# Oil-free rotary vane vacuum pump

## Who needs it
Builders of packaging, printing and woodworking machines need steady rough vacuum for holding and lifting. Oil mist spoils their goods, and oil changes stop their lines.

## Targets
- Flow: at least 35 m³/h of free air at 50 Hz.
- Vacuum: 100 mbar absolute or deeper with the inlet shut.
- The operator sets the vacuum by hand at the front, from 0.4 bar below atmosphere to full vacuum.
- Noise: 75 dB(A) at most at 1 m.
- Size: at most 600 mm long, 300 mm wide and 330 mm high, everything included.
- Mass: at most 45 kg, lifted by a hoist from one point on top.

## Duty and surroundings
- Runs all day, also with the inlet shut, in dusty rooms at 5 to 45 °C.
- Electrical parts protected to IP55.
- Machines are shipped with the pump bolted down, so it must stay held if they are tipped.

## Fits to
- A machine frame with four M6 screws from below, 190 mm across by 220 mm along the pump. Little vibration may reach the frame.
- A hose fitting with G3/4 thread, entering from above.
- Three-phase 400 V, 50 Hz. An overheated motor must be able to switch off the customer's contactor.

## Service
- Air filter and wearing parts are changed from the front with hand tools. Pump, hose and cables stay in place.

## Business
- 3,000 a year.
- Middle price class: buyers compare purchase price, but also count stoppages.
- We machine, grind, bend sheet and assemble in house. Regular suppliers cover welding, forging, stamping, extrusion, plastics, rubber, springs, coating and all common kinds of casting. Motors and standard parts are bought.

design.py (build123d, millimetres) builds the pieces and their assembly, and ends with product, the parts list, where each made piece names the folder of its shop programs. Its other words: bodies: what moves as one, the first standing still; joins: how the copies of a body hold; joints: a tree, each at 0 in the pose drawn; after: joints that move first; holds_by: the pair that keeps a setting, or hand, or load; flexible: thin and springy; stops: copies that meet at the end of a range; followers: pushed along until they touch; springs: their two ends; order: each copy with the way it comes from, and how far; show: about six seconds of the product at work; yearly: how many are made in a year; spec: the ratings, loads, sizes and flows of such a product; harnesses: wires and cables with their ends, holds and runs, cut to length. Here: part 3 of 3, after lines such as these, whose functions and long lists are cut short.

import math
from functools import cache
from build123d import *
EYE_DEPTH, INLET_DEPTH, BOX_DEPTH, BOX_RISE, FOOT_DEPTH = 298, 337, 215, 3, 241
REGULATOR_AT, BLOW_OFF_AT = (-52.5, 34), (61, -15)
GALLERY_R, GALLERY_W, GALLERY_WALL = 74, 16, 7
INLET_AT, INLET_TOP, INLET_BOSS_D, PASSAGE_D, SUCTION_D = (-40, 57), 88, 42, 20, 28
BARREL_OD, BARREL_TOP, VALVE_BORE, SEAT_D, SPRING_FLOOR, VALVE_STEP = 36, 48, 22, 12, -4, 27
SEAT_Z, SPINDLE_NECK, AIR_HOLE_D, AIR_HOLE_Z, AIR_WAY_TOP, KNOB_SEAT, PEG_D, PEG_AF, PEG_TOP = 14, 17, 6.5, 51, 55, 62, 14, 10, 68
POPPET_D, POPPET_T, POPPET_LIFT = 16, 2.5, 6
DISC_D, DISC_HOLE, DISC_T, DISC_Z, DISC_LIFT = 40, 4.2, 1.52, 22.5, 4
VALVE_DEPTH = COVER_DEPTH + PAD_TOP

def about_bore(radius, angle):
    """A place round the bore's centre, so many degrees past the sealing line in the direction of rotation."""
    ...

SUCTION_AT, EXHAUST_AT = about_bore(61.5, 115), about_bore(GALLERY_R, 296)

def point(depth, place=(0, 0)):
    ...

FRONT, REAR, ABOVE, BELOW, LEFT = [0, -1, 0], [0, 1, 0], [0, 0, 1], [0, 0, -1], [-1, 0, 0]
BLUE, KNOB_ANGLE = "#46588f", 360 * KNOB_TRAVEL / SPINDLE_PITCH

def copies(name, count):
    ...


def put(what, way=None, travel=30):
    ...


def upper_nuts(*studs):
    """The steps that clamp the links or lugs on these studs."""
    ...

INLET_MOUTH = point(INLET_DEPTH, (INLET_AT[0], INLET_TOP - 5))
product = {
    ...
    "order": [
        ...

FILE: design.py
        put("@regulator", FRONT), put("Knob-1", FRONT, 70), put("Knob screw-1", FRONT), put("Knob cap-1", FRONT),
        {"group": "blow-off", "steps": [put("Blow-off body-1"), put("Blow-off spring-1", REAR), put("Blow-off stem-1", REAR, 50), put("Blow-off disc-1", FRONT), put("Disc nut-1", FRONT)]},
        put("@blow-off", FRONT), put(["Cable gland-1", "Control cable gland-1"], BELOW, 10),
        put("Main hood-1", ABOVE, 230), put(copies("Rear washer", 2), REAR), put(copies("Rear screw", 2), REAR),
        put("Eye pad-1", ABOVE), put("Eye collar-1", ABOVE), put("Lifting eye-1", ABOVE),
        *[put(f"Earth {what}-1", LEFT, 45) for what in ("washer", "lock washer", "screw")], *upper_nuts("U1", "V1", "W1"), *upper_nuts("TB1", "TB2"),
        put("Lid gasket-1", LEFT), put("Terminal lid-1", LEFT), put(copies("Lid screw", 4), LEFT, 40),
        put("Front hood-1", FRONT, 180), put(copies("Well washer", 3), FRONT, 40), put(copies("Well screw", 3) + copies("Front screw", 2), FRONT, 40), put("Rating plate-1", FRONT),
        put("Eye cap-1", ABOVE, 60),
    ],
    "show": [
        {"move": {"rotor": 360, "disc": DISC_LIFT}, "seconds": 1.5},
        {"move": {"rotor": 1080, "knob": KNOB_ANGLE, "poppet": POPPET_LIFT}, "seconds": 2, "steady": True},
        {"move": {"rotor": 1800, "knob": 0, "poppet": 0}, "seconds": 2, "steady": True},
        {"move": {"rotor": 2160, "disc": 0}, "seconds": 1},
    ],
    "spec": {
        "mates": [["Cylinder-1", "G3/4", point(INLET_DEPTH, (INLET_AT[0], INLET_TOP)), ABOVE], *[[insert, "M6"] for insert in copies("Isolator insert", 4)]],
        "rpm": 1430, "watts": 1300, "volts": 400, "mbar": 100, "grams": 40000, "range_c": [5, 45], "size": [542, 256, 299],
        "vacuum": ["Motor flange-1", "Cylinder-1", "End cover-1", "Valve cover-1", "Regulator body-1"],
        "loads": [{"on": "Lifting eye-1", "newtons": 400, "way": ABOVE}, {"joint": "rotor", "newton_metres": 8.7}, {"in": "Valve cover-1", "bar": 0.9}],  # a vacuum, pressing from outside
        "flows": [  # suction, exhaust and regulator; 0.9 bar is below the atmosphere
            {"of": "air", "bar": 0.9, "bore": 15, "in": INLET_MOUTH, "out": point(INLET_DEPTH, about_bore(GALLERY_R, 110))},
            {"of": "air", "bar": 0.1, "bore": DISC_LIFT, "in": point(INLET_DEPTH, EXHAUST_AT), "out": point(VALVE_DEPTH + DISC_Z + 15, BLOW_OFF_AT), "open": {"disc": DISC_LIFT}, "shut": {"disc": 0}},
            {"of": "air", "bar": 0.9, "bore": 2, "in": point(VALVE_DEPTH + AIR_HOLE_Z - SEAT_D, REGULATOR_AT), "out": INLET_MOUTH, "open": {"poppet": POPPET_LIFT}, "shut": {"poppet": 0}},
        ],
    },
}
